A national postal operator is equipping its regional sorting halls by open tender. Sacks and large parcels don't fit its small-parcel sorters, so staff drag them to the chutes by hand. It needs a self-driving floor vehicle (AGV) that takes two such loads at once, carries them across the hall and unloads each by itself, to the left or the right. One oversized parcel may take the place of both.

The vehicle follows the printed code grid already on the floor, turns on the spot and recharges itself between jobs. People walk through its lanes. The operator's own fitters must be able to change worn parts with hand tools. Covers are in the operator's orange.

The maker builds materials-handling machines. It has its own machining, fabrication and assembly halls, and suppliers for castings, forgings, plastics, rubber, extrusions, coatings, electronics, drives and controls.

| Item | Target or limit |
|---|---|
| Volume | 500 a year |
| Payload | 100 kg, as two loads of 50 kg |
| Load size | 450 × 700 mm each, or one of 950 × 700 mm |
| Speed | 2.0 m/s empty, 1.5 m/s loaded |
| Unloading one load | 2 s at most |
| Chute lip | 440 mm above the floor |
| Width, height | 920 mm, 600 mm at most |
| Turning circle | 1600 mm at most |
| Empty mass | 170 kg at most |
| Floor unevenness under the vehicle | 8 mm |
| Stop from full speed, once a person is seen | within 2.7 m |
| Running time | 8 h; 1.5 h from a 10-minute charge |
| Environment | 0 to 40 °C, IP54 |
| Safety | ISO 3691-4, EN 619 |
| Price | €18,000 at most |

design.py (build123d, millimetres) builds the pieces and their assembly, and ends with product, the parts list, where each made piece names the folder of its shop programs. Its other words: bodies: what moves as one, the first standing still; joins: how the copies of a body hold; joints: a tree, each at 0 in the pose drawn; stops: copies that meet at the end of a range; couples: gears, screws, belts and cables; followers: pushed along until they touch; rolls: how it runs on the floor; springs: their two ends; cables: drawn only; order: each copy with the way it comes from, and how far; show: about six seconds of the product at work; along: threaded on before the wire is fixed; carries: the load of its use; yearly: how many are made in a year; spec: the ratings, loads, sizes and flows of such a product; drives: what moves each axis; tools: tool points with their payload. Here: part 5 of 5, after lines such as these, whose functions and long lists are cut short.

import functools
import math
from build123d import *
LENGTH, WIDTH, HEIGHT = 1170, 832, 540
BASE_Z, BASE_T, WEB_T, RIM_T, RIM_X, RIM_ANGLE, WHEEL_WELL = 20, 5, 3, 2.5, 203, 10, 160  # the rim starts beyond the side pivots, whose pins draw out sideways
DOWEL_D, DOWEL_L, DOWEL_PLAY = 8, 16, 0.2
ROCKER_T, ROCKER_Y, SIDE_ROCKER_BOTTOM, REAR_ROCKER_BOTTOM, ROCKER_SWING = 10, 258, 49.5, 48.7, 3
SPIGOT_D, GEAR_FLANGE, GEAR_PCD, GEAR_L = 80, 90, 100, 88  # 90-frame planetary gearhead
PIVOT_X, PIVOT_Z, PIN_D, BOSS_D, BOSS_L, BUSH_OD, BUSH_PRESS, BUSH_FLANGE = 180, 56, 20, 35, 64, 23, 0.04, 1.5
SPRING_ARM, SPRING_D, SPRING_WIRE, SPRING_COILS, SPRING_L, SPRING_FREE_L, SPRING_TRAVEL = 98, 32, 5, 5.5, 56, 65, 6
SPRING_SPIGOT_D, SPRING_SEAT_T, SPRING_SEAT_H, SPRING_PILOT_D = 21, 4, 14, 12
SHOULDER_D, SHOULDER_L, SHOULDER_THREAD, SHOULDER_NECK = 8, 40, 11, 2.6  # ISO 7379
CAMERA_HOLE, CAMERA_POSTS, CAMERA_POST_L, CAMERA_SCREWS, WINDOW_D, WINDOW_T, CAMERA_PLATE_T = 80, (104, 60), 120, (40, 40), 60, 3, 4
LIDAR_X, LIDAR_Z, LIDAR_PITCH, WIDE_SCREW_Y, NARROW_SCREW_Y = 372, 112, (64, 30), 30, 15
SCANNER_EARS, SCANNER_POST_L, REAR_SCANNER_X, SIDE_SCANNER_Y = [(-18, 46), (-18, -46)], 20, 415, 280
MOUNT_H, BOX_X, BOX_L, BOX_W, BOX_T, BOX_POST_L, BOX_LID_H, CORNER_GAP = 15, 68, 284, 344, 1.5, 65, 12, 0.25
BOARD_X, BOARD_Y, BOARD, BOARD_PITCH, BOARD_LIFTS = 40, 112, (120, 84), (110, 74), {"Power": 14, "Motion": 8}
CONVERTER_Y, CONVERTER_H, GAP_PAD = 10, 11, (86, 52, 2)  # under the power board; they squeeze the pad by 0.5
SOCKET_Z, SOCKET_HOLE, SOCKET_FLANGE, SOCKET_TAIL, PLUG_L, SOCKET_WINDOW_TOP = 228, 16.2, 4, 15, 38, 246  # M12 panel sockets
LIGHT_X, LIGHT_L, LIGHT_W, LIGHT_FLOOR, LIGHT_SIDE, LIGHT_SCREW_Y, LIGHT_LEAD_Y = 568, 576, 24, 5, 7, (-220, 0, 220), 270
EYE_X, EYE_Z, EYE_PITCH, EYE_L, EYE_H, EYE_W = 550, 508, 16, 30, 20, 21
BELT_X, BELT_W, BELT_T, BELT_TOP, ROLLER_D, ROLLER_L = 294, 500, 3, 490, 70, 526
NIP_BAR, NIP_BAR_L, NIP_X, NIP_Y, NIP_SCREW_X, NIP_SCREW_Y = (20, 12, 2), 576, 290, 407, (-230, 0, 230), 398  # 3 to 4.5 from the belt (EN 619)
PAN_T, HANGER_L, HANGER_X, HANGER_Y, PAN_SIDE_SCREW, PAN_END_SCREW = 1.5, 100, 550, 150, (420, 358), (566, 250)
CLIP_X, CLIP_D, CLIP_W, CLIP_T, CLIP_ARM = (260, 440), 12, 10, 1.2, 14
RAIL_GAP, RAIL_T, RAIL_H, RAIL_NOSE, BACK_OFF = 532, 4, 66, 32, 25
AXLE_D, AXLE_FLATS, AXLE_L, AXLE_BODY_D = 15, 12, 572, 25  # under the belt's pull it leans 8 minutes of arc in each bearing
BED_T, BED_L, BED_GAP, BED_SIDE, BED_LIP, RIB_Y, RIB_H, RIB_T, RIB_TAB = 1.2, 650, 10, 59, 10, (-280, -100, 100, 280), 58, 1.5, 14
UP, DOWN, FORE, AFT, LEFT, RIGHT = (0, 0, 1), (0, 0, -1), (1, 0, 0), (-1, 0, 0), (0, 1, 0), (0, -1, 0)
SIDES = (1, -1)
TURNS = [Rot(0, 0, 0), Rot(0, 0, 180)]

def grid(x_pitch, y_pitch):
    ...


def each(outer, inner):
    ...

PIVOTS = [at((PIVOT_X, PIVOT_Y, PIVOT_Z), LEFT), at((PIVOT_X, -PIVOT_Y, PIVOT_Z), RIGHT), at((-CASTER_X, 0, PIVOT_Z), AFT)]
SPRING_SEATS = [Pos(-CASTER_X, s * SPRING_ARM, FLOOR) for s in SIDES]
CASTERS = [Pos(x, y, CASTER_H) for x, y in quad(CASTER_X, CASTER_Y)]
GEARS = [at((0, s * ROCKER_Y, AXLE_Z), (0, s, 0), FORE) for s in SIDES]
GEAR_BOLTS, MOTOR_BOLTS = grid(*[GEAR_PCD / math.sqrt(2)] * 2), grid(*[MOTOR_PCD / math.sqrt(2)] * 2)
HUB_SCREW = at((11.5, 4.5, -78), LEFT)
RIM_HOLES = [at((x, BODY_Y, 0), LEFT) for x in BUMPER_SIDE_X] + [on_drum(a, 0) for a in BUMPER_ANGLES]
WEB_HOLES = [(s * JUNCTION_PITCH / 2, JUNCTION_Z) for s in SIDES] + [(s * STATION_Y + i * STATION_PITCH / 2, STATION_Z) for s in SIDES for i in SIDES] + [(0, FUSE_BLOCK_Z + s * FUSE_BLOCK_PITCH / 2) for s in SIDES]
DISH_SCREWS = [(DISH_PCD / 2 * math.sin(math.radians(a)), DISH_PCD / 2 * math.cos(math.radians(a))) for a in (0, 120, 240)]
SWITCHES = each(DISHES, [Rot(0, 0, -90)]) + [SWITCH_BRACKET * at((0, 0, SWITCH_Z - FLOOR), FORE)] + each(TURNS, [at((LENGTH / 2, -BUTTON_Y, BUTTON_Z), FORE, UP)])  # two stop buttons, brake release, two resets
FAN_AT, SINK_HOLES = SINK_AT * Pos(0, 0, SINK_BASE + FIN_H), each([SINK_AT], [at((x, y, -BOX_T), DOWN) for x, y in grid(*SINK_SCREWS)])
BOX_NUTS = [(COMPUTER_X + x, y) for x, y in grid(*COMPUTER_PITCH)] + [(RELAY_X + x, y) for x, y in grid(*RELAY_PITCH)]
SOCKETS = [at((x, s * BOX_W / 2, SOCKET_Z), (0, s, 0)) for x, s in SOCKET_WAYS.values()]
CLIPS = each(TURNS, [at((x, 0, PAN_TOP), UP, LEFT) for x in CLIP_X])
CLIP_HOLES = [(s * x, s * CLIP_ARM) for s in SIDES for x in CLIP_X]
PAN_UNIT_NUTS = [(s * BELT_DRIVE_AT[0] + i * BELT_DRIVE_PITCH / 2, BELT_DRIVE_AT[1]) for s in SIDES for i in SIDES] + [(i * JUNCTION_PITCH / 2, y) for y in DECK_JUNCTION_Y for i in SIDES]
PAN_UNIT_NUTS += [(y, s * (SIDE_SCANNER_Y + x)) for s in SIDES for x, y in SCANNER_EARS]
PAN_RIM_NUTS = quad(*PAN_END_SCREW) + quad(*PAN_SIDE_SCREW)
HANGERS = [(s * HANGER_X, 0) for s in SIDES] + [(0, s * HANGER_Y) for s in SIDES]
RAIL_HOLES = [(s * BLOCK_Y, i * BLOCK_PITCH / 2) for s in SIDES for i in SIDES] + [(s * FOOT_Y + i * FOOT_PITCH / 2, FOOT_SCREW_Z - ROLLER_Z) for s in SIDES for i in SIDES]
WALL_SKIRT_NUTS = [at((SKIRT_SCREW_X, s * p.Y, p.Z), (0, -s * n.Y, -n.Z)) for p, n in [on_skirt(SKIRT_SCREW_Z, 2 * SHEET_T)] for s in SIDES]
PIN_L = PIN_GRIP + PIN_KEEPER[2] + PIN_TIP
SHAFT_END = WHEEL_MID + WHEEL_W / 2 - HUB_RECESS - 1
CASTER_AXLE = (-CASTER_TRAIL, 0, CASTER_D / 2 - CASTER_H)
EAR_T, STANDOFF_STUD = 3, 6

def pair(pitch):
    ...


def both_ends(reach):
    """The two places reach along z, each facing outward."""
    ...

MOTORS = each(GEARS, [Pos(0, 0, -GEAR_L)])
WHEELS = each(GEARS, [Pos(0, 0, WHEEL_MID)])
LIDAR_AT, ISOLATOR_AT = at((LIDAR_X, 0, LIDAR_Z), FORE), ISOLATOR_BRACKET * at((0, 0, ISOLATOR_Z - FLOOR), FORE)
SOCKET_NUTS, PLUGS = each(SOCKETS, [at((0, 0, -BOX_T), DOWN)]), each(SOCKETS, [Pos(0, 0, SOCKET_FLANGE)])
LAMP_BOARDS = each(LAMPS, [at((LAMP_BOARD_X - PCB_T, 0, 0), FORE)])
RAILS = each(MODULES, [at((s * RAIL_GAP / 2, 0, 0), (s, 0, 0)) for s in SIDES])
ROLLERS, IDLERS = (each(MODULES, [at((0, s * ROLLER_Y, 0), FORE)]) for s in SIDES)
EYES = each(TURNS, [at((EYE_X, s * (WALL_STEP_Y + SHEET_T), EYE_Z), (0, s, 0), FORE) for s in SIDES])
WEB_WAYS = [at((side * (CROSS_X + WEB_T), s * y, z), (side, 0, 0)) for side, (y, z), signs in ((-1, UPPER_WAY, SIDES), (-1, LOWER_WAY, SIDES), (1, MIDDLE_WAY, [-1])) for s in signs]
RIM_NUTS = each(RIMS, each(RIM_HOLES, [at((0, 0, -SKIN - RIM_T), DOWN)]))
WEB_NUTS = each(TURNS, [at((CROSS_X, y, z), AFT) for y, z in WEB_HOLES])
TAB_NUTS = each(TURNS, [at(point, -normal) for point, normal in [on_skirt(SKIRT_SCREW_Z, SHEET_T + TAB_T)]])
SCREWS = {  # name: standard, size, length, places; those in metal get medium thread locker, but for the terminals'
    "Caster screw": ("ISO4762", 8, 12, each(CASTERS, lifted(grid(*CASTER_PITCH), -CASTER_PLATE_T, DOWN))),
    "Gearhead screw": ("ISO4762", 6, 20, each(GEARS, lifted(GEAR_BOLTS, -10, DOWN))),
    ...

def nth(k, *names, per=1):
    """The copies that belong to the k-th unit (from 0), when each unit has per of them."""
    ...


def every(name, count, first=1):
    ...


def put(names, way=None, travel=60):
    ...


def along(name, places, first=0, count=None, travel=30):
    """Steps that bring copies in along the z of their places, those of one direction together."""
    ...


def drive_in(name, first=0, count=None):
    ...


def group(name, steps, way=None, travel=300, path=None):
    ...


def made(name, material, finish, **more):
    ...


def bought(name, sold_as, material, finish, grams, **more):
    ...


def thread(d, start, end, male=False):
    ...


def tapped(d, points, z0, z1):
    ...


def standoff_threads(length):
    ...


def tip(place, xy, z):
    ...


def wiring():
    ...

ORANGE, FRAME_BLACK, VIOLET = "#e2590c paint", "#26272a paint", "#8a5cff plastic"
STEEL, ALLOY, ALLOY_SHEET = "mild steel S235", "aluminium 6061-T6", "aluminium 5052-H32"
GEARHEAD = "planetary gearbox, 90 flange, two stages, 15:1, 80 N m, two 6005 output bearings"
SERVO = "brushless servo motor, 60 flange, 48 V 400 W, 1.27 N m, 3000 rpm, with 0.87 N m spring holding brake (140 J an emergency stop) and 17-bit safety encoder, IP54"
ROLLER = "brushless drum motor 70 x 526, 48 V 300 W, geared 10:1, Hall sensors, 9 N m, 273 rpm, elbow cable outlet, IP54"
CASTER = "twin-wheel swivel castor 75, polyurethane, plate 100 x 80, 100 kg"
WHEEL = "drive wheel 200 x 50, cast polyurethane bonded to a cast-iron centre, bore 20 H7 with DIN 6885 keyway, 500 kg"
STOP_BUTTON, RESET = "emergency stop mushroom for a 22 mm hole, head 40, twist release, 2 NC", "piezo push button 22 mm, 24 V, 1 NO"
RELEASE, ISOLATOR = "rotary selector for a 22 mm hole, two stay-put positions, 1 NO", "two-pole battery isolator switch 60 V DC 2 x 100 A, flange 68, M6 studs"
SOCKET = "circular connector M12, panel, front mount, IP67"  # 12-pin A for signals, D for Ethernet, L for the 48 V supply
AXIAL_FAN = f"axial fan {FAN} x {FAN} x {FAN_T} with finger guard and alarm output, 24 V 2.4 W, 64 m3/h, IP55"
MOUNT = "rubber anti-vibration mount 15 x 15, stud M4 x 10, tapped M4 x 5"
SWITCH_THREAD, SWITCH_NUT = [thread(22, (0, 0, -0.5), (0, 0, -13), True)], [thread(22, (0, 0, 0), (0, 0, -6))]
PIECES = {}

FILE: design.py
for entry in [
    *(made(n, STEEL, FRAME_BLACK) for n in ("Base plate", "Rim", "Side web", "Cross web", "Post", "Post cap", "Pivot lug", "Spring seat", "Gusset", "Ledge", "Battery tray", "Side rocker", "Rear rocker", "Pivot boss", "Caster pad",
                                            "Switch bracket", "Lidar bracket", "Charge bracket", "Isolator bracket", "Deck beam", "Deck ear", "Deck tie", "Deck angle", "Deck spine", "Skirt bracket")),
    *(made(n, STEEL, "zinc steel") for n in ("Wheel washer", "Pin keeper", "Battery clamp", "Shaft keeper", "Tension block", "Spring cap")),
    *(made(n, ALLOY_SHEET, ORANGE) for n in ("End wall", "Left corner cap", "Right corner cap", "Skirt")),
    *(made(n, "ABS", "#e8680e plastic") for n in ("Side cover", "End cover", "Top lid")),
    *(made(n, "ABS", "#55585c plastic") for n in ("Front panel", "Rear panel", "Seam strip")),
    *(made(n, ALLOY_SHEET, "aluminium") for n in ("Camera plate", "Bumper rail", "Side rail", "Deck pan", "Belt rail", "Bar carrier")),
    *(made(n, ALLOY_SHEET, FRAME_BLACK) for n in ("Electronics box", "Box lid", "Divider")),
    *(made(n, ALLOY, "aluminium") for n in ("Idler tube", "Idler hub", "Rail foot")),
    *(made(n, "stainless steel 304", "stainless steel") for n in ("Bed half", "Bed rib")),
    *(made(n, "steel C45", "zinc steel") for n in ("Pivot pin", "Idler shaft")),
    *(made(n, "FR4", "green") for n in ("Power board", "Motion board", "Lamp board")),
    *(made(n, "aluminium 6063-T6", FRAME_BLACK) for n in ("Nip bar", "Idler bar")),
    made("Stop dish", "aluminium 3003-H14", "#f2c500 paint"), made("Heat sink", "aluminium 6063-T6", "aluminium"), made("Rocker spring", "spring steel", "zinc steel"), made("Pilot contact", "copper", "nickel"),
    made("Camera window", "acrylic", "clear"), made("Charge block", "acetal (POM)", "black plastic"), made("Charge contact", "copper", "nickel"), made("Terminal sleeve", "brass C360", "brass"),
    made("Box gasket", "foam", "black foam"),
    made("Lamp lens", "PC", VIOLET), made("Light diffuser", "PC", VIOLET), made("Light channel", "aluminium 6063-T6", "aluminium"),
    *({n: {"bought": f"{standard} M{d}x{length}"}} for n, (standard, d, length, _) in SCREWS.items()),
    *({n: {"bought": sold_as}} for n, sold_as in (("Lamp screw", "TAPPING 2.9x9.5"), ("Deck washer", "ISO7089 M10"), ("Deck dowel", f"ISO2338 {DOWEL_D}x{DOWEL_L}"), ("Battery pad", "FOOT 20x3"),
                                                  ("Idler bearing outer", "BEARING 6002"), ("Idler bearing inner", "BEARING 6002"))),
    *({n + " board standoff": {"bought": f"STANDOFF M3x{lift}"}} for n, lift in BOARD_LIFTS.items()),
    *({n + " clinch nut": {"bought": f"CLINCH M{d}"}} for n, d in (("Rim", 4), ("Web", 4), ("Box", 4), ("Pan", 4), ("Dish", 4), ("Skirt", 4), ("Lid", 5), ("Peg", 5), ("Bracket", 5), ("Wall", 5), ("Bed", 6))),  # the bed's are of the hardened kind, for stainless sheet
    bought("Gearhead housing", GEARHEAD, "steel", "#1c2f8a paint", 1550, threads=tapped(5, MOTOR_BOLTS, -GEAR_L, 14 - GEAR_L)),
    bought("Gearhead output", GEARHEAD, "steel", "steel", 400, threads=tapped(8, [(0, 0)], SHAFT_END, SHAFT_END - 20)),
    bought("Gearhead first stage", GEARHEAD, "steel", "steel", 330), bought("Gearhead sun", GEARHEAD, "steel", "steel", 110, threads=[thread(4, (HUB_SCREW * Pos(0, 0, -5.25)).position, (HUB_SCREW * Pos(0, 0, -16)).position)]),
    bought("Gearhead bearing", GEARHEAD, "steel", "steel", 80), bought("Gearhead seal", GEARHEAD, "rubber NBR", "black rubber", 12),
    bought("Motor stator", SERVO, "aluminium", "black paint", 850), bought("Motor rotor", SERVO, "steel", "steel", 400),
    bought("Motor brake", SERVO, "steel", "blackened steel", 380), bought("Motor encoder", SERVO, "plastic", "black plastic", 70),
    bought("Wheel hub", WHEEL, "cast iron", "grey paint", 2580), bought("Tyre", WHEEL, "polyurethane", "#2b2b2b plastic", 280),
    bought("Roller shell", ROLLER, "steel", "zinc steel", 2100), bought("Roller motor", ROLLER, "steel", "steel", 2000),
    bought("Belt", "endless conveyor belt 500 x 1727 x 3, antistatic PVC on polyester, K6 guide", "rubber", "#2a2a2a rubber", 2600),
    bought("Caster plate", CASTER, "steel", "zinc steel", 380), bought("Caster fork", CASTER, "steel", "zinc steel", 300), bought("Caster wheel", CASTER, "polyurethane", "#8c2f1f plastic", 95),
    bought("Bump stop", "rubber bump stop 20 x 20, stud M6", "rubber", "black rubber", 14, threads=[thread(6, (0, 0, 0), (0, 0, -BASE_T), True)]),  # its stud is 18 long as sold, and is cut flush with the base plate
    bought("Shoulder screw", f"shoulder screw {SHOULDER_D} x {SHOULDER_L}, M6, ISO 7379, 12.9", "alloy steel 12.9", "blackened steel", 23, threads=[thread(6, (0, 0, -SHOULDER_NECK), (0, 0, -SHOULDER_THREAD), True)]),
    bought("Pivot bush", "flanged composite bush 20 x 23 x 16.5, flange 30", "mild steel strip with sintered bronze and PTFE lining", "tin-plated steel", 16),
    bought("Cable clip", f"nylon P-clip {CLIP_D} mm, {CLIP_W} wide, M4, black", "pa6", "black plastic", 0.95, flexible=True),
    bought("Wheel key", "parallel key DIN6885 A 6 x 6 x 28, steel C45", "steel C45", "steel", 7.5),
    *(bought(n, f"push-in rubber grommet with tapered lip, hole {hole}, bore {bore}, panel {t}", "rubber", "black rubber", grams, flexible=True)
      for n, hole, bore, t, grams in (("Web grommet", 30, 24, WEB_T, 3.5), ("Pan grommet", 30, 24, PAN_T, 3.2))),
    bought("Box socket", SOCKET, "brass, nickel plated", "nickel", 21, threads=[thread(16, (0, 0, 0), (0, 0, -SOCKET_TAIL), True), thread(12, (0, 0, SOCKET_FLANGE), (0, 0, SOCKET_FLANGE - 9))]),
    bought("Socket nut", SOCKET, "brass, nickel plated", "nickel", 2.8, threads=tapped(16, [(0, 0)], 0, 3)),
    bought("Box plug", "moulded M12 cable plug, straight, IP67", "pa6", "black plastic", 14, threads=[thread(12, (0, 0, 0), (0, 0, -8.5), True)]),
    *(bought(n, f"male-female hexagon standoff M4 x {length} + {STANDOFF_STUD}, 7 across flats, steel", "steel", "zinc steel", round(0.33 * length), threads=standoff_threads(length))
      for n, length in (("Camera post", CAMERA_POST_L), ("Box post", BOX_POST_L), ("Pan hanger", HANGER_L), ("Scanner post", SCANNER_POST_L))),
    bought("Mount stud plate", MOUNT, "steel", "zinc steel", 2.9, threads=[thread(4, (0, 0, 0), (0, 0, -10), True)]), bought("Mount rubber", MOUNT, "rubber", "black rubber", 2.4, flexible=True),
    bought("Mount top plate", MOUNT, "steel", "zinc steel", 2.3, threads=tapped(4, [(0, 0)], 0, 5)),
    bought("Battery", "lithium battery pack 50.4 V 25 Ah, 60 A, with protection board, thermistor, RS485 and carrying handle", "steel", "#2a4f8f paint", 9500),
    bought("Wheel drive", "dual servo drive 48 V, 2 x 12 A, 36 A peak, CAN, two-channel safe torque off; safe speed, safe stop 1 and brake test over CANopen Safety; brake chopper and resistor", "aluminium", "black paint", 850),
    bought("Belt drive", "brushless roller drive 48 V 8 A, 20 A peak, CAN, 40 A supply plugs", "aluminium", "black paint", 260),
    bought("Contactor", "sealed DC contactor 100 A, 24 V coil with suppressor, mirror contact", "plastic", "black plastic", 180),
    bought("Precharge relay", "sealed DC relay 60 V 10 A, 24 V coil", "plastic", "black plastic", 45),
    bought("Fuse block", "covered fuse block 58 V, four separate ways (30 A, 5 A, 5 A, 3 A) and a minus bar", "plastic", "#b3261e plastic", 180),
    bought("Precharge resistor", "wirewound resistor in an aluminium case, 47 ohm 25 W", "aluminium", "#c9a227 paint", 14),
    bought("Main fuse", "bolt-down fuse 60 A 58 V in its holder", "plastic", "#b3261e plastic", 60),
    bought("Radio", "Wi-Fi client with two antennas, 12 V 3 W over Ethernet", "aluminium", "light grey paint", 140),
    bought("Sounder", "warning sounder 24 V 0.5 W", "plastic", "black plastic", 40),
    bought("Junction box", "passive 8-port M12 junction box, two signals a port, 19-pin M23 trunk socket, 24 V 4 A, IP67", "plastic", "#d9b310 plastic", 260),
    bought("Navigation computer", "fanless navigation computer with gyro, 12 V 15 W, three Ethernet ports and RS-232", "aluminium", "dark grey paint", 650),
    bought("Safety relay", "programmable safety relay 24 V 6 W, to 70 C: CANopen Safety master, 12 safe inputs, two 8.2 kohm edge inputs, 6 timed safe outputs of 2 A, status output", "plastic", "#e6c200 plastic", 330),
    bought("Floor camera", "global-shutter code camera with ring light, 12 V 4 W over Ethernet", "aluminium", "black paint", 220, threads=tapped(4, grid(*CAMERA_SCREWS), 0, -8)),
    bought("Lidar", "safety laser scanner, 3 m protective field, 8 field sets switched over CANopen Safety, Ethernet, 24 V 4 W", "aluminium", "black paint", 600, threads=tapped(4, grid(*LIDAR_PITCH), 0, 8)),
    bought("Scanner", "solid-state multibeam safety scanner, 150 degrees, 1.1 m protective field, 8 field sets switched over CANopen Safety, 24 V 3 W", "plastic", "black plastic", 150),
    bought("Fan frame", AXIAL_FAN, "pbt, glass-filled", "black plastic", 55), bought("Fan rotor", AXIAL_FAN, "pbt, glass-filled", "dark grey plastic", 30),
    bought("Gap pad", "self-adhesive thermal gap pad {} x {} x {}, silicone, 3 W/m K".format(*GAP_PAD), "silicone", "#7f9fc4 rubber", 25),
    bought("Beam sensor", "through-beam photoelectric sensor 24 V 0.5 W", "plastic", "#e6c200 plastic", 20, threads=tapped(3, pair(EYE_PITCH), 0, 7)),
    bought("Light strip", "self-adhesive LED strip, blue-violet, 24 V 5 W", "plastic", "#d9c8ff plastic", 18),
    bought("Safety edge", "self-adhesive safety edge 10 x 8, 8.2 kohm, 24 V", "rubber", "#303234 rubber", 70),
    bought("Stop button body", STOP_BUTTON, "pa6", "#e6c200 plastic", 14, threads=SWITCH_THREAD), bought("Stop button head", STOP_BUTTON, "pa6", "red plastic", 14),
    bought("Stop button nut", STOP_BUTTON, "pa6", "grey plastic", 4, threads=SWITCH_NUT), bought("Stop button contacts", STOP_BUTTON, "pa6", "grey plastic", 28),
    bought("Reset button body", RESET, "aluminium", "#2456c4 paint", 30, threads=SWITCH_THREAD), bought("Reset button nut", RESET, "pa6", "grey plastic", 4, threads=SWITCH_NUT), bought("Reset button contacts", RESET, "pa6", "grey plastic", 20),
    bought("Release switch body", RELEASE, "pa6", "black plastic", 14, threads=SWITCH_THREAD), bought("Release switch knob", RELEASE, "pa6", "black plastic", 8),
    bought("Release switch nut", RELEASE, "pa6", "grey plastic", 4, threads=SWITCH_NUT), bought("Release switch contacts", RELEASE, "pa6", "grey plastic", 20),
    bought("Isolator body", ISOLATOR, "pa6", "black plastic", 190), bought("Isolator knob", ISOLATOR, "pa6", "red plastic", 25),
    bought("Mail sack", "woven mail sack with light parcels", "fabric", "#b9b7bd fabric", 1500, prop=True),
]:
    PIECES.update(entry)
for unit in ("Battery", "Wheel drive", "Belt drive", "Radio", "Sounder", "Floor camera", "Lidar", "Scanner", "Beam sensor", "Light strip", "Safety edge"):  # outside the electronics box
    PIECES[unit]["bought"] += ", IP54"

DISCHARGE = 660  # belt travel that clears the sack
CORNERS = ("front left", "front right", "rear left", "rear right")
BODIES, JOINTS, COUPLES, JOINS, LIMITS, SPRINGS, FOLLOWERS = {"frame": ["Base plate-1"]}, [], [], [], [], [], []


def hinge(name, on, copies, place, axis, **more):
    BODIES[name] = copies
    JOINTS.append({"name": name, "type": "hinge", "on": on, "moves": name, "at": list(place.position), "axis": list(axis), **more})


def join(kind, first, *others):
    JOINS.extend([first, other, kind] for other in others)


def caster_parts(k):
    return nth(k, "Caster pad", "Caster plate") + nth(k, "Caster screw", per=4)


# The rockers have no drive: the robot's weight presses their wheels to the floor, which sets their angle
for k, side in enumerate(("left", "right")):
    rocker, plate = side + " rocker", f"Side rocker-{k + 1}"
    hinge(rocker, "frame", nth(k, "Side rocker", "Pivot boss", "Gearhead housing", "Gearhead seal", "Motor stator", "Motor brake", "Motor encoder") + nth(k, "Pivot bush", "Gearhead bearing", per=2)
          + nth(k, "Gearhead screw", "Motor screw", per=4) + caster_parts(k), PIVOTS[k], LEFT, range=[-ROCKER_SWING, ROCKER_SWING], holds_by="load")
    LIMITS += [{"joint": rocker, "at": s * ROCKER_SWING, "between": [plate, stop]} for s, stop in zip(SIDES, nth(k, "Bump stop", per=2))]
    hinge(side + " wheel", rocker, nth(k, "Gearhead output", "Wheel key", "Wheel hub", "Tyre", "Wheel washer", "Wheel screw"), WHEELS[k], LEFT)
    hinge(side + " first stage", rocker, nth(k, "Gearhead first stage"), GEARS[k], LEFT)
    hinge(side + " rotor", rocker, nth(k, "Motor rotor", "Gearhead sun", "Hub clamp screw"), MOTORS[k], LEFT)
    COUPLES += [{"follows": side + " first stage", "drive": side + " wheel", "ratio": 3, "between": nth(k, "Gearhead first stage", "Gearhead output"), "unit": True},
                {"follows": side + " rotor", "drive": side + " first stage", "ratio": 5, "between": nth(k, "Gearhead sun", "Gearhead first stage"), "unit": True}]
    join("weld", plate, *nth(k, "Pivot boss", "Caster pad"))
    join("clamp", *nth(k, "Gearhead sun", "Motor rotor"))
hinge("rear rocker", "frame", ["Rear rocker-1", "Pivot boss-3"] + nth(2, "Pivot bush", per=2) + caster_parts(2) + caster_parts(3), PIVOTS[2], AFT, range=[-ROCKER_SWING, ROCKER_SWING], holds_by="load")
LIMITS += [{"joint": "rear rocker", "at": s * ROCKER_SWING, "between": ["Rear rocker-1", stop]} for s, stop in zip(SIDES, nth(2, "Bump stop", per=2))]
for k, (name, seat) in enumerate(zip(("left spring cap", "right spring cap"), SPRING_SEATS)):
    BODIES[name] = nth(k, "Spring cap")
    foot, head = (list(tip(seat, (0, 0), SPRING_SEAT_T + z)) for z in (0, SPRING_L))
    JOINTS.append({"name": name, "type": "slide", "on": "frame", "moves": name, "at": head, "axis": list(DOWN), "range": [0, SPRING_TRAVEL]})
    LIMITS += [{"joint": name, "at": end, "between": nth(k, "Spring cap", stop)} for end, stop in ((0, "Shoulder screw"), (SPRING_TRAVEL, "Spring seat"))]
    SPRINGS.append({"copy": f"Rocker spring-{k + 1}", "from": ["frame", foot], "to": [name, head]})
    FOLLOWERS.append({"joint": name, "between": [f"Spring cap-{k + 1}", "Rear rocker-1"], "toward": -1})
join("weld", "Rear rocker-1", "Pivot boss-3", "Caster pad-3", "Caster pad-4")
for k in range(3):
    join("press", f"Pivot boss-{k + 1}", *nth(k, "Pivot bush", per=2))
for k, (corner, rocker) in enumerate(zip(CORNERS, ("left rocker", "right rocker", "rear rocker", "rear rocker"))):
    hinge(corner + " swivel", rocker, nth(k, "Caster fork"), CASTERS[k], UP)
    for letter, wheel in zip("ab", nth(k, "Caster wheel", per=2)):
        hinge(f"{corner} caster {letter}", corner + " swivel", [wheel], CASTERS[k] * Pos(CASTER_AXLE), LEFT)
for k, end in enumerate(("front", "rear")):
    hinge(end + " belt", "frame", nth(k, "Roller shell"), ROLLERS[k], FORE)
    hinge(end + " idler", "frame", nth(k, "Idler tube") + nth(k, "Idler hub", "Idler bearing outer", per=2), IDLERS[k], FORE)
    COUPLES.append({"follows": end + " idler", "drive": end + " belt", "between": nth(k, "Idler tube", "Roller shell"), "belt": f"Belt-{k + 1}"})
    BODIES[end + " stop button"] = nth(k, "Stop button head")
    JOINTS.append({"name": end + " stop button", "type": "slide", "on": "frame", "moves": end + " stop button", "at": list(SWITCHES[k].position), "axis": list(-SWITCHES[k].z_axis.direction), "range": [0, 5],
                   "holds_by": nth(k, "Stop button head", "Stop button body")})
    join("press", f"Idler tube-{k + 1}", *nth(k, "Idler hub", per=2))
    for half in (2 * k, 2 * k + 1):
        join("press", *nth(half, "Idler hub", "Idler bearing outer"))
        join("weld", f"Bed half-{half + 1}", *nth(k, "Bed rib", per=len(RIB_Y)))  # spot welds
        join("press", f"Bed half-{half + 1}", *nth(half, "Bed clinch nut", per=len(RAIL_HOLES)))
        join("glue", ("Front panel-1", "Rear panel-1")[k], f"Lamp lens-{half + 1}")
    join("weld", f"End wall-{k + 1}", *nth(k, "Left corner cap", "Right corner cap"))
    join("press", f"End wall-{k + 1}", *nth(k, "Wall clinch nut", per=2), *nth(k, "Dish clinch nut", per=len(DISH_SCREWS)))
    join("press", f"Skirt-{k + 1}", *nth(k, "Skirt clinch nut", per=len(NIP_SCREW_X)))
    join("press", f"Post cap-{3 * k + 1}", f"Deck dowel-{k + 1}")
    join("press", f"Cross web-{k + 1}", *nth(k, "Web clinch nut", per=len(WEB_HOLES)), *nth(k, "Lid clinch nut", per=2))
    join("press", f"Side web-{k + 1}", *nth(k, "Peg clinch nut", per=2))
    join("press", *nth(k, "Skirt bracket", "Bracket clinch nut"))
    join("glue", *nth(k, "Seam strip", "End cover"), ("Front panel-1", "Rear panel-1")[k])
    join("glue", *nth(k, "Light channel", "Light strip", "Light diffuser"))
    join("glue", *nth(k, "Bumper rail", "Safety edge"), ("Front panel-1", "Rear panel-1")[k])  # taped, so that they come off with the nose
    join("weld", f"Side web-{k + 1}", *every("Cross web", 2), *nth(k, "Ledge", per=2))
    join("weld", f"Cross web-{k + 1}", *nth(k, "Post", per=2))
    join("weld", f"Deck beam-{k + 1}", *every("Deck tie", 2), *every("Deck angle", 2), "Deck spine-1", f"Deck ear-{k + 1}", f"Deck ear-{k + 3}")
hinge("isolator", "frame", ["Isolator knob-1"], ISOLATOR_AT, AFT, range=[0, 90], holds_by=["Isolator knob-1", "Isolator body-1"])
hinge("brake release", "frame", ["Release switch knob-1"], SWITCHES[2], AFT, range=[0, 90], holds_by=["Release switch knob-1", "Release switch body-1"])
hinge("fan", "frame", ["Fan rotor-1"], FAN_AT, UP)
BODIES["sack"] = ["Mail sack-1"]
JOINTS.append({"name": "sack", "type": "slide", "on": "frame", "moves": "sack", "at": [BELT_X, 0, BELT_TOP], "axis": list(RIGHT), "range": [0, DISCHARGE], "loose": True})  # it has no guide: the belt carries it off
join("weld", "Base plate-1", *every("Rim", 4), *every("Side web", 2), *every("Cross web", 2), *every("Post", 4), *every("Pivot lug", 6), *every("Spring seat", 2), *every("Gusset", 2), "Battery tray-1")  # MIG fillets
join("weld", "Cross web-2", *every("Gusset", 2))
for k in range(4):
    join("weld", *nth(k, "Post", "Post cap"))
    join("press", f"Rim-{k + 1}", *nth(k, "Rim clinch nut", per=len(RIM_HOLES)))
join("weld", "Deck spine-1", *every("Skirt bracket", 2))
join("press", "Electronics box-1", *every("Box clinch nut", len(BOX_NUTS)), *nth(0, "Power board standoff", "Motion board standoff", per=4))
join("press", "Deck pan-1", *every("Pan clinch nut", len(PAN_UNIT_NUTS + CLIP_HOLES + PAN_RIM_NUTS)))
join("snap", "Cross web-2", *every("Web grommet", 4))
join("snap", "Cross web-1", "Web grommet-5")
for name, k in (("Stop button", 0), ("Stop button", 1), ("Reset button", 0), ("Reset button", 1), ("Release switch", 0)):
    join("snap", *nth(k, name + " body", name + " contacts"))
join("snap", "Deck pan-1", *every("Pan grommet", 2))
join("glue", "Floor camera-1", "Camera window-1")
join("glue", "Box lid-1", "Box gasket-1")
join("glue", "Electronics box-1", "Gap pad-1")
join("glue", "Battery clamp-1", *every("Battery pad", 2))


def caster_steps(k):
    return [put(nth(k, "Caster plate", "Caster fork") + nth(k, "Caster wheel", per=2), DOWN), *drive_in("Caster screw", 4 * k, 4)]


def bush_steps(k):
    return along("Pivot bush", each(PIVOTS, both_ends(BOSS_L / 2)), 2 * k, 2)


def drive_unit_steps(k):
    outward, inward = (0, SIDES[k], 0), (0, -SIDES[k], 0)
    return [put(nth(k, "Side rocker")), put(nth(k, "Pivot boss"), inward, 80), put(nth(k, "Caster pad"), DOWN, 90), *bush_steps(k), *caster_steps(k),
            put(nth(k, "Gearhead housing", "Gearhead output", "Gearhead first stage", "Gearhead sun", "Gearhead seal") + nth(k, "Gearhead bearing", per=2), inward, 180), *drive_in("Gearhead screw", 4 * k, 4),
            put(nth(k, "Motor stator", "Motor rotor", "Motor brake", "Motor encoder"), inward), *drive_in("Motor screw", 4 * k, 4),
            *along("Hub clamp screw", SCREWS["Hub clamp screw"][3], k, 1, 60), put(nth(k, "Wheel key"), FORE, 10),
            put(nth(k, "Wheel hub", "Tyre"), outward), put(nth(k, "Wheel washer"), outward, 20), *drive_in("Wheel screw", k, 1)]


def switch_steps(k, name, copy, *moving):
    outward = SWITCHES[k].z_axis.direction
    return [put(nth(copy, name + " body", *moving), outward, 60), {"put": nth(copy, name + " nut"), "path": [list(outward * -20), [0, 0, 40]]}, {"put": nth(copy, name + " contacts"), "path": [list(outward * -8), [0, 0, 40]]}]


def nose_steps(k, panel):
    steps = [put(panel), put(nth(k, "Seam strip"), UP, 30)]
    for i in (2 * k, 2 * k + 1):
        inward = -LAMP_BOARDS[i].z_axis.direction
        steps += [put(nth(i, "Lamp lens"), inward, 30), put(nth(i, "Lamp board"), inward, 20), put(nth(i, "Lamp screw", per=2), inward, 15)]
    outward = (SIDES[k], 0, 0)
    return steps + [put(nth(k, "End cover"), UP, 30), *group(f"bumper {k + 1}", [put(nth(k, "Bumper rail")), put(nth(k, "Safety edge"), outward, 140)], outward, 200)]


def module_steps(k):
    ways, holes = [RAILS[2 * k + i].z_axis.direction for i in (0, 1)], len(RAIL_HOLES)
    idler = [put(nth(k, "Idler tube")), put(nth(k, "Idler shaft"), ways[0], AXLE_L)]
    steps = [put(nth(k, "Bed rib", per=len(RIB_Y)))]
    for i, way in enumerate(ways):
        idler += group(f"idler end {2 * k + i + 1}", [put(nth(2 * k + i, "Idler hub")), put(nth(2 * k + i, "Idler bearing outer", "Idler bearing inner"), -way, 15)], way, 45)
        steps += group(f"bed half {2 * k + i + 1}", [put(nth(2 * k + i, "Bed half")), put(nth(2 * k + i, "Bed clinch nut", per=holes), -way, RAIL_GAP / 2 + 20)], UP, 120)
    for i, way in enumerate(ways):
        n = 2 * k + i
        steps += [put(nth(n, "Belt rail"), way), put(nth(n, "Shaft keeper", "Tension block"), way, 30), *drive_in("Keeper screw", 2 * n, 2), *drive_in("Tension block screw", 2 * n, 2)]
    steps += [put(nth(k, "Roller shell", "Roller motor"), (0, SIDES[k], 0), 80), *drive_in("Keeper set screw", 2 * k, 2), *group(f"idler {k + 1}", idler, (0, -SIDES[k], 0), 80)]
    steps.append({"put": nth(k, "Belt"), "in_place": "threaded"})  # it is endless, and slides on from the side while the idler is backed off
    for i, way in enumerate(ways):
        steps += [put(nth(2 * k + i, "Bar carrier"), way, 30), put(nth(2 * k + i, "Rail foot", per=2), way, 30), *drive_in("Rail screw", 8 * k + 4 * i, 4)]
    return steps + [put(nth(k, "Idler bar"), (0, -SIDES[k], 0), 30), *drive_in("Idler bar screw", 2 * k, 2), *drive_in("Tension screw", 2 * k, 2)]


def wall_steps(k):
    inward, lights = (-SIDES[k], 0, 0), len(LIGHT_SCREW_Y)
    return [put(nth(k, "End wall")), put(nth(k, "Left corner cap", "Right corner cap"), inward), *along("Wall clinch nut", each(TURNS, WALL_SKIRT_NUTS), 2 * k, 2, 8),
            put(nth(k, "Beam sensor", per=2), DOWN, 50), *({"put": nth(i, "Sensor screw", per=2), "path": [list(EYES[i].z_axis.direction * -9), [0, 0, -60]]} for i in (2 * k, 2 * k + 1)),
            *group(f"light bar {k + 1}", [put(nth(k, "Light channel")), put(nth(k, "Light strip"), UP, 20), put(nth(k, "Light diffuser"), UP, 20)], UP, 30), *along("Light screw", SCREWS["Light screw"][3], lights * k, lights, 45),
            put(nth(k, "Dish clinch nut", per=3), inward, 8), put(nth(k, "Stop dish"), (SIDES[k], 0, 0), 40), *drive_in("Dish screw", 3 * k, 3), *switch_steps(k, "Stop button", k, "Stop button head"),
            *switch_steps(k + 3, "Reset button", k)]


def skirt_steps(k):
    count = len(NIP_SCREW_X)
    return [put(nth(k, "Skirt")), put(nth(k, "Skirt clinch nut", per=count), DOWN, 8), put(nth(k, "Nip bar"), UP, 20), *drive_in("Nip bar screw", count * k, count)]


def nut_steps(piece, k, nut, places, per):
    return [put(nth(k, piece)), *along(nut, places, k * per, per, 8)]


# Frame, rockers, deck frame and end walls are coated once they are welded, with their threads masked, before anything else goes on; the steps leave that out
# For service, the side covers and noses come off with the deck in place, and bare the drive units, casters, switches, lidar, all fuses and the electronics box's plugs.
# A nose's leads have 150 of slack, and are plugged in before it slides home. With the skirts off, four bolts and four plugs free the whole deck. Under the top lid, the battery
# lifts out by its handle and the box, unplugged, with its lid off; the wheel drive and two contactors lie under the box.
# A belt comes off its module over the outer rail, once that rail's feet, the tension screws and the idler bar with its carriers are off.
ORDER = [
    put("Base plate-1"), put(every("Pivot lug", 6) + every("Spring seat", 2) + ["Battery tray-1"], UP), put(every("Post", 4), UP), put(every("Post cap", 4), UP),
    *(step for k in range(4) for step in group(f"rim {k + 1}", nut_steps("Rim", k, "Rim clinch nut", RIM_NUTS, len(RIM_HOLES)), UP, 60)),
    *(step for k in (0, 1) for step in group(f"cross web {k + 1}", nut_steps("Cross web", k, "Web clinch nut", WEB_NUTS, len(WEB_HOLES)) + [put(nth(k, "Lid clinch nut", per=2), DOWN, 8)], UP, 400)), put(every("Gusset", 2), UP, 100),
    *(step for k in (0, 1) for step in group(f"side web {k + 1}", [put(nth(k, "Side web")), put(nth(k, "Peg clinch nut", per=2), DOWN, 8), put(nth(k, "Ledge", per=2), (0, -SIDES[k], 0))], UP, 400)),
    put(every("Bump stop", 6), UP, 20), *drive_in("Peg screw"), put(every("Deck dowel", 2), UP, 20), *along("Web grommet", WEB_WAYS, travel=12),
    *(step for k in (0, 1) for step in group(f"drive unit {k + 1}", drive_unit_steps(k), path=[[0, 0, 62], [0, SIDES[k] * 330, 0]])),
    put(every("Rocker spring", 2), UP), put(every("Spring cap", 2), UP), put(every("Shoulder screw", 2), UP),  # the screws draw the springs down
    *group("rear axle", [put("Rear rocker-1"), put("Pivot boss-3", AFT, 80), put(every("Caster pad", 2, 3), DOWN, 90), *bush_steps(2), *caster_steps(2), *caster_steps(3)], UP, 400),
    *along("Pivot pin", PIVOTS, travel=PIN_L + 5), *({"put": nth(k, "Pin keeper"), "path": [[0, 0, -3.5], list(p.z_axis.direction * 14)]} for k, p in enumerate(PIVOTS)), *drive_in("Pin keeper screw"),
    put(every("Camera post", 4), UP), *group("camera", [put("Camera plate-1"), put("Floor camera-1", DOWN), put("Camera window-1", DOWN, 10), *drive_in("Camera screw", 0, 4)], UP), *drive_in("Camera screw", 4, 4),
    put(["Wheel drive-1", "Contactor-1", "Contactor-2", "Precharge resistor-1", "Precharge relay-1"], UP, 350), *drive_in("Resistor screw"),
    put(["Contactor-3", "Main fuse-1", "Junction box-2"], AFT, 100), put(["Radio-1", "Sounder-1", "Junction box-1", "Fuse block-1"], FORE, 100), *drive_in("Switchgear screw"),
    *group("lidar", [put("Lidar bracket-1"), put("Lidar-1", FORE), *drive_in("Lidar screw")], UP),
    *group("charge contacts", [put("Charge block-1"), put(every("Charge contact", 2) + ["Pilot contact-1"], AFT, 15), put(every("Terminal sleeve", 2), FORE, 30), *drive_in("Contact screw"), *drive_in("Pilot screw"),
                               put("Charge bracket-1", FORE), *drive_in("Charge block screw")], UP),
    put(["Switch bracket-1", "Isolator bracket-1"], UP, 150), *drive_in("Bracket screw"), put(every("Scanner post", 2), UP, 20), put("Scanner-1", UP), *drive_in("Scanner screw"),
    *switch_steps(2, "Release switch", 0, "Release switch knob"), put(["Isolator body-1", "Isolator knob-1"], AFT, 70), *drive_in("Isolator screw"),
    *(put(nth(k, "Mount stud plate", "Mount rubber", "Mount top plate"), UP, 20) for k in range(4)),
    *group("electronics", [put("Electronics box-1"), put(every("Box clinch nut", len(BOX_NUTS)) + nth(0, "Power board standoff", "Motion board standoff", per=4), DOWN, 18),
                           *along("Box socket", SOCKETS, travel=20), *along("Socket nut", SOCKET_NUTS, travel=20),
                           put("Heat sink-1", DOWN, 20), *drive_in("Sink screw"), put(["Fan frame-1", "Fan rotor-1"], DOWN, 20), *drive_in("Fan screw"), put("Gap pad-1", UP, 80),
                           put(["Power board-1", "Motion board-1", "Navigation computer-1", "Safety relay-1"], UP, 80), *drive_in("Board screw"), *drive_in("Box unit screw")], UP, 200),
    put(every("Box post", 4), UP, 80), *group("box lid", [put("Box lid-1"), put("Box gasket-1", DOWN, 10)], UP, 130), *drive_in("Box lid screw"), *along("Box plug", PLUGS, travel=20),
    put("Battery-1", UP, 350), *group("battery clamp", [put("Battery clamp-1"), put(every("Battery pad", 2), DOWN, 10)], UP, 200), *drive_in("Clamp screw"),
    put("Top lid-1", UP, 110), *drive_in("Lid screw"),
    *group("deck frame", [put(every("Deck tie", 2)), put("Deck beam-1", LEFT), put("Deck beam-2", RIGHT), put(every("Deck ear", 4), DOWN, 20), put(every("Deck angle", 2) + ["Deck spine-1"], UP),
                          *(step for k in (0, 1) for step in group(f"skirt bracket {k + 1}", nut_steps("Skirt bracket", k, "Bracket clinch nut", TAB_NUTS, 1), DOWN, 60)), put(every("Pan hanger", len(HANGERS)), DOWN, 20),
                          *group("deck pan", [put("Deck pan-1"), put(every("Pan clinch nut", len(PAN_UNIT_NUTS + CLIP_HOLES)), DOWN, 8),
                                              put(every("Pan clinch nut", len(PAN_RIM_NUTS), len(PAN_UNIT_NUTS + CLIP_HOLES) + 1) + every("Pan grommet", 2), UP, 12),
                                              put(every("Belt drive", 2) + every("Cable clip", len(CLIPS)) + every("Junction box", 2, 3) + every("Scanner", 2, 2), UP), *drive_in("Pan unit screw"), *drive_in("Clip screw")], DOWN, 60), *drive_in("Hanger screw")], UP, 100),
    put(every("Deck washer", 4), UP, 20), *drive_in("Deck bolt"),
    *group("front module", module_steps(0), UP, 100), *group("rear module", module_steps(1), UP, 100), *along("Foot screw", SCREWS["Foot screw"][3], travel=95), put("Divider-1", UP, 80), *drive_in("Divider screw"),
    *group("front wall", wall_steps(0), FORE, 100), *group("rear wall", wall_steps(1), AFT, 100), *drive_in("Wall screw"),
    *group("left skirt", skirt_steps(0), LEFT, 80), *group("right skirt", skirt_steps(1), RIGHT, 80), *drive_in("Skirt screw"), *drive_in("Pan rim screw"),
    *({"put": nth(k, "Side cover"), "path": [[0, 0, 6], [0, s * 200, 0]]} for k, s in enumerate(SIDES)), put("Side rail-1", LEFT, 20), put("Side rail-2", RIGHT, 20),
    *group("front nose", nose_steps(0, "Front panel-1"), FORE, 320), *group("rear nose", nose_steps(1, "Rear panel-1"), AFT, 320), *drive_in("Bumper screw"),
    put("Mail sack-1", UP, 80),
]

product = {
    "name": "Twin-belt parcel sorting AGV, 100 kg",
    "yearly": 500,
    "pieces": PIECES,
    "bodies": BODIES,
    "joins": JOINS,
    "joints": JOINTS,
    "stops": LIMITS,
    "couples": COUPLES,
    "springs": SPRINGS,
    "followers": FOLLOWERS,
    "rolls": {"along": list(FORE), "wheels": [[side + " wheel", f"Tyre-{k + 1}"] for k, side in enumerate(("left", "right"))]
              + [[f"{corner} caster {letter}", wheel] for k, corner in enumerate(CORNERS) for letter, wheel in zip("ab", nth(k, "Caster wheel", per=2))]},
    # Wheels: 1.27 N m x 15 x 0.9, threefold at peak; 191 rpm is 2 m/s, which it runs empty, and 1.5 m/s loaded. Rollers: 273 rpm is 1 m/s.
    "drives": [{"joint": side + " wheel", "by": nth(k, "Motor stator", "Motor rotor"), "rated": 17, "peak": 50, "speed": 1146, "brake": True} for k, side in enumerate(("left", "right"))]
    + [{"joint": end + " belt", "by": nth(k, "Roller motor", "Roller shell"), "rated": 9, "peak": 20, "speed": 1638} for k, end in enumerate(("front", "rear"))],
    "tools": [{"on": f"Bed half-{2 * k + 1}", "at": [s * BELT_X, 0, BELT_TOP], "payload_kg": 50} for k, s in enumerate(SIDES)],
    "carries": [{"on": nth(k, "Bed half", per=2), "newtons": 490} for k in (0, 1)],

    # Rails
    #   48 V pack (14 cells, 50.4 V nominal, charged to 57.4 V; both minus studs are one pole): 60 A fuse, isolator, contactors 1 and 2, wheel drive, all in 10 mm2.
    #   The fuse block is fed in 6 mm2, and every thinner lead starts behind one of its fuses:
    #     30 A from contactor 2 to both belt drives (6 mm2); 3 A from contactor 1 through the 47 ohm resistor and the precharge relay to the drives;
    #     5 A unswitched and 5 A from the charge contact to the power board, each through diodes, so that the dock or a hand-held charger wakes a robot whose pack has cut out.
    #   The drives give their motors 2 x 36 A and 2 x 20 A at peak, and hold what they draw from the pack to 30 A and 2 x 14 A. The wheel drive's chopper takes what the pack can't.
    #   24 V 1.6 A from the power board: safety relay, and through it the brakes, the side scanners and the coils of contactors 1 and 2 and of the precharge relay, 33 W.
    #   24 V 1.6 A from the power board: motion board, lidar, rear scanner, fan, lamps, light bars, beams and sounder, 26 W.
    #   12 V 3.3 A from the power board: navigation computer, which feeds camera and radio over their Ethernet leads, 22 W.
    #   Charging, 27 A: contacts, the isolator's second pole, contactor 3, the isolator's first pole, fuse, pack. The 5 A lead to the power board starts behind that second pole,
    #   so with the isolator off neither pack nor dock feeds anything.
    #   24 V 0.1 A from the dock, on the pilot contact: the only supply of contactor 3's coil. The coil returns through two switches in series on the motion board, one the controller's
    #   and one the safety relay's. When the robot is driven or pushed off, the pilot parts first, and the charge contacts are dead before they are bare.
    # Loads
    #   Wheel motors: wheel drive, orange leads; their encoders and brakes: green leads. Rollers: belt drives, orange leads with the Hall wires.
    #   Drives: CAN from the motion board, violet; the belts' pair leaves the deck loom at its plug. The board unloads two loads in turn. Pack: RS485 through the rear junction box. Computer: RS-232.
    #   Lamps, sounder, fan, light bars and beams: motion board. Each has a port of a junction box, whose trunk takes every port's two signals to the board. Thin leads carry two cores or more.
    # Stop circuit (yellow)
    #   Each stop button has two inputs of the safety relay (one contact from 24 V, one from 0 V) and each safety edge its own 8.2 kohm input, through junction boxes and motion board.
    #   A safety bus (CANopen Safety) joins the relay to the wheel drive, beside its two torque-off lines; to the lidar and the rear scanner, through the motion board;
    #   and to the side scanners, through the deck's second junction box, whose trunk also brings the two reset buttons.
    #   The drive reports both wheels' safe speeds on it, and from these the relay picks the scanners' fields. They reach beyond the deck by:
    #     ahead, 2.6 m at 2 m/s, 2.4 m at 1.5 m/s, 0.85 m at 0.8 m/s and 0.25 m at 0.3 m/s; backward, at 0.3 m/s at most, 0.25 m; each as wide as the deck, so that it passes a chute;
    #     in a turn on the spot, 0.1 m round the swept circle, which the four scanners cover together; at rest, nothing.
    #   It stops in 2.4, 2.18, 0.69 and 0.14 m: 0.2 s of response, then 1.0 m/s2 from over 1.5 m/s, where it runs empty, and 0.6 m/s2 from less, which asks 7 N m of each wheel and a friction of 0.28 at most.
    #   Over the last 180 to a dock or station it creeps at 0.05 m/s with that field muted; a safety edge then stops it within 5 of its 8.
    #   A field stop is made by the motors (safe stop 1). The brakes drop at rest, the contactors stay closed, the robot may move off where another field is clear,
    #   and it goes on by itself, with the sounder, 2 s after the field has cleared.
    #   A stop button or an edge starts the same ramp; at rest, or after 2.7 s, the relay cuts torque and the brakes' supply, which only passes through the wheel drive,
    #   and opens all three contactors and the precharge relay. Only these stops are reset by hand, at either end wall, standing, while no field is in force.
    #   At reset, with both mirror contacts closed, it pulls in contactor 1 and the precharge relay, and 0.5 s later contactor 2, each by a lead of its own; then it frees torque and brakes.
    #   The brakes stop a moving robot only if the power or the ramp fails: at most 130 J each, and 1.8 m from 2 m/s at a tyre friction of 0.42. The drive tests each against its motor at every docking.
    #   With the release switch on, the relay feeds the brakes alone and keeps the drives off, so that the robot can be pushed.
    # Cable lugs, their boots, and the ties that hold the chassis' leads to the webs are left off
    "cables": wiring(),
    "order": ORDER,
    "show": [{"light": True, "seconds": 0.5},
             {"move": {"roll": 900}, "seconds": 2},
             {"move": {"rear belt": -720}, "seconds": 1.3, "steady": True},
             {"move": {"front belt": round(math.degrees(DISCHARGE / (ROLLER_D / 2 + BELT_T))), "sack": DISCHARGE}, "seconds": 2.2, "steady": True}],
    # IP54 holds for the electronics box and the sealed units; the chassis is open underneath, round its wheels
    "spec": {"size": [LENGTH, WIDTH, HEIGHT], "grams": 130000, "volts": 50.4, "watts": 150, "ip": 54, "run_hours": 8},
}
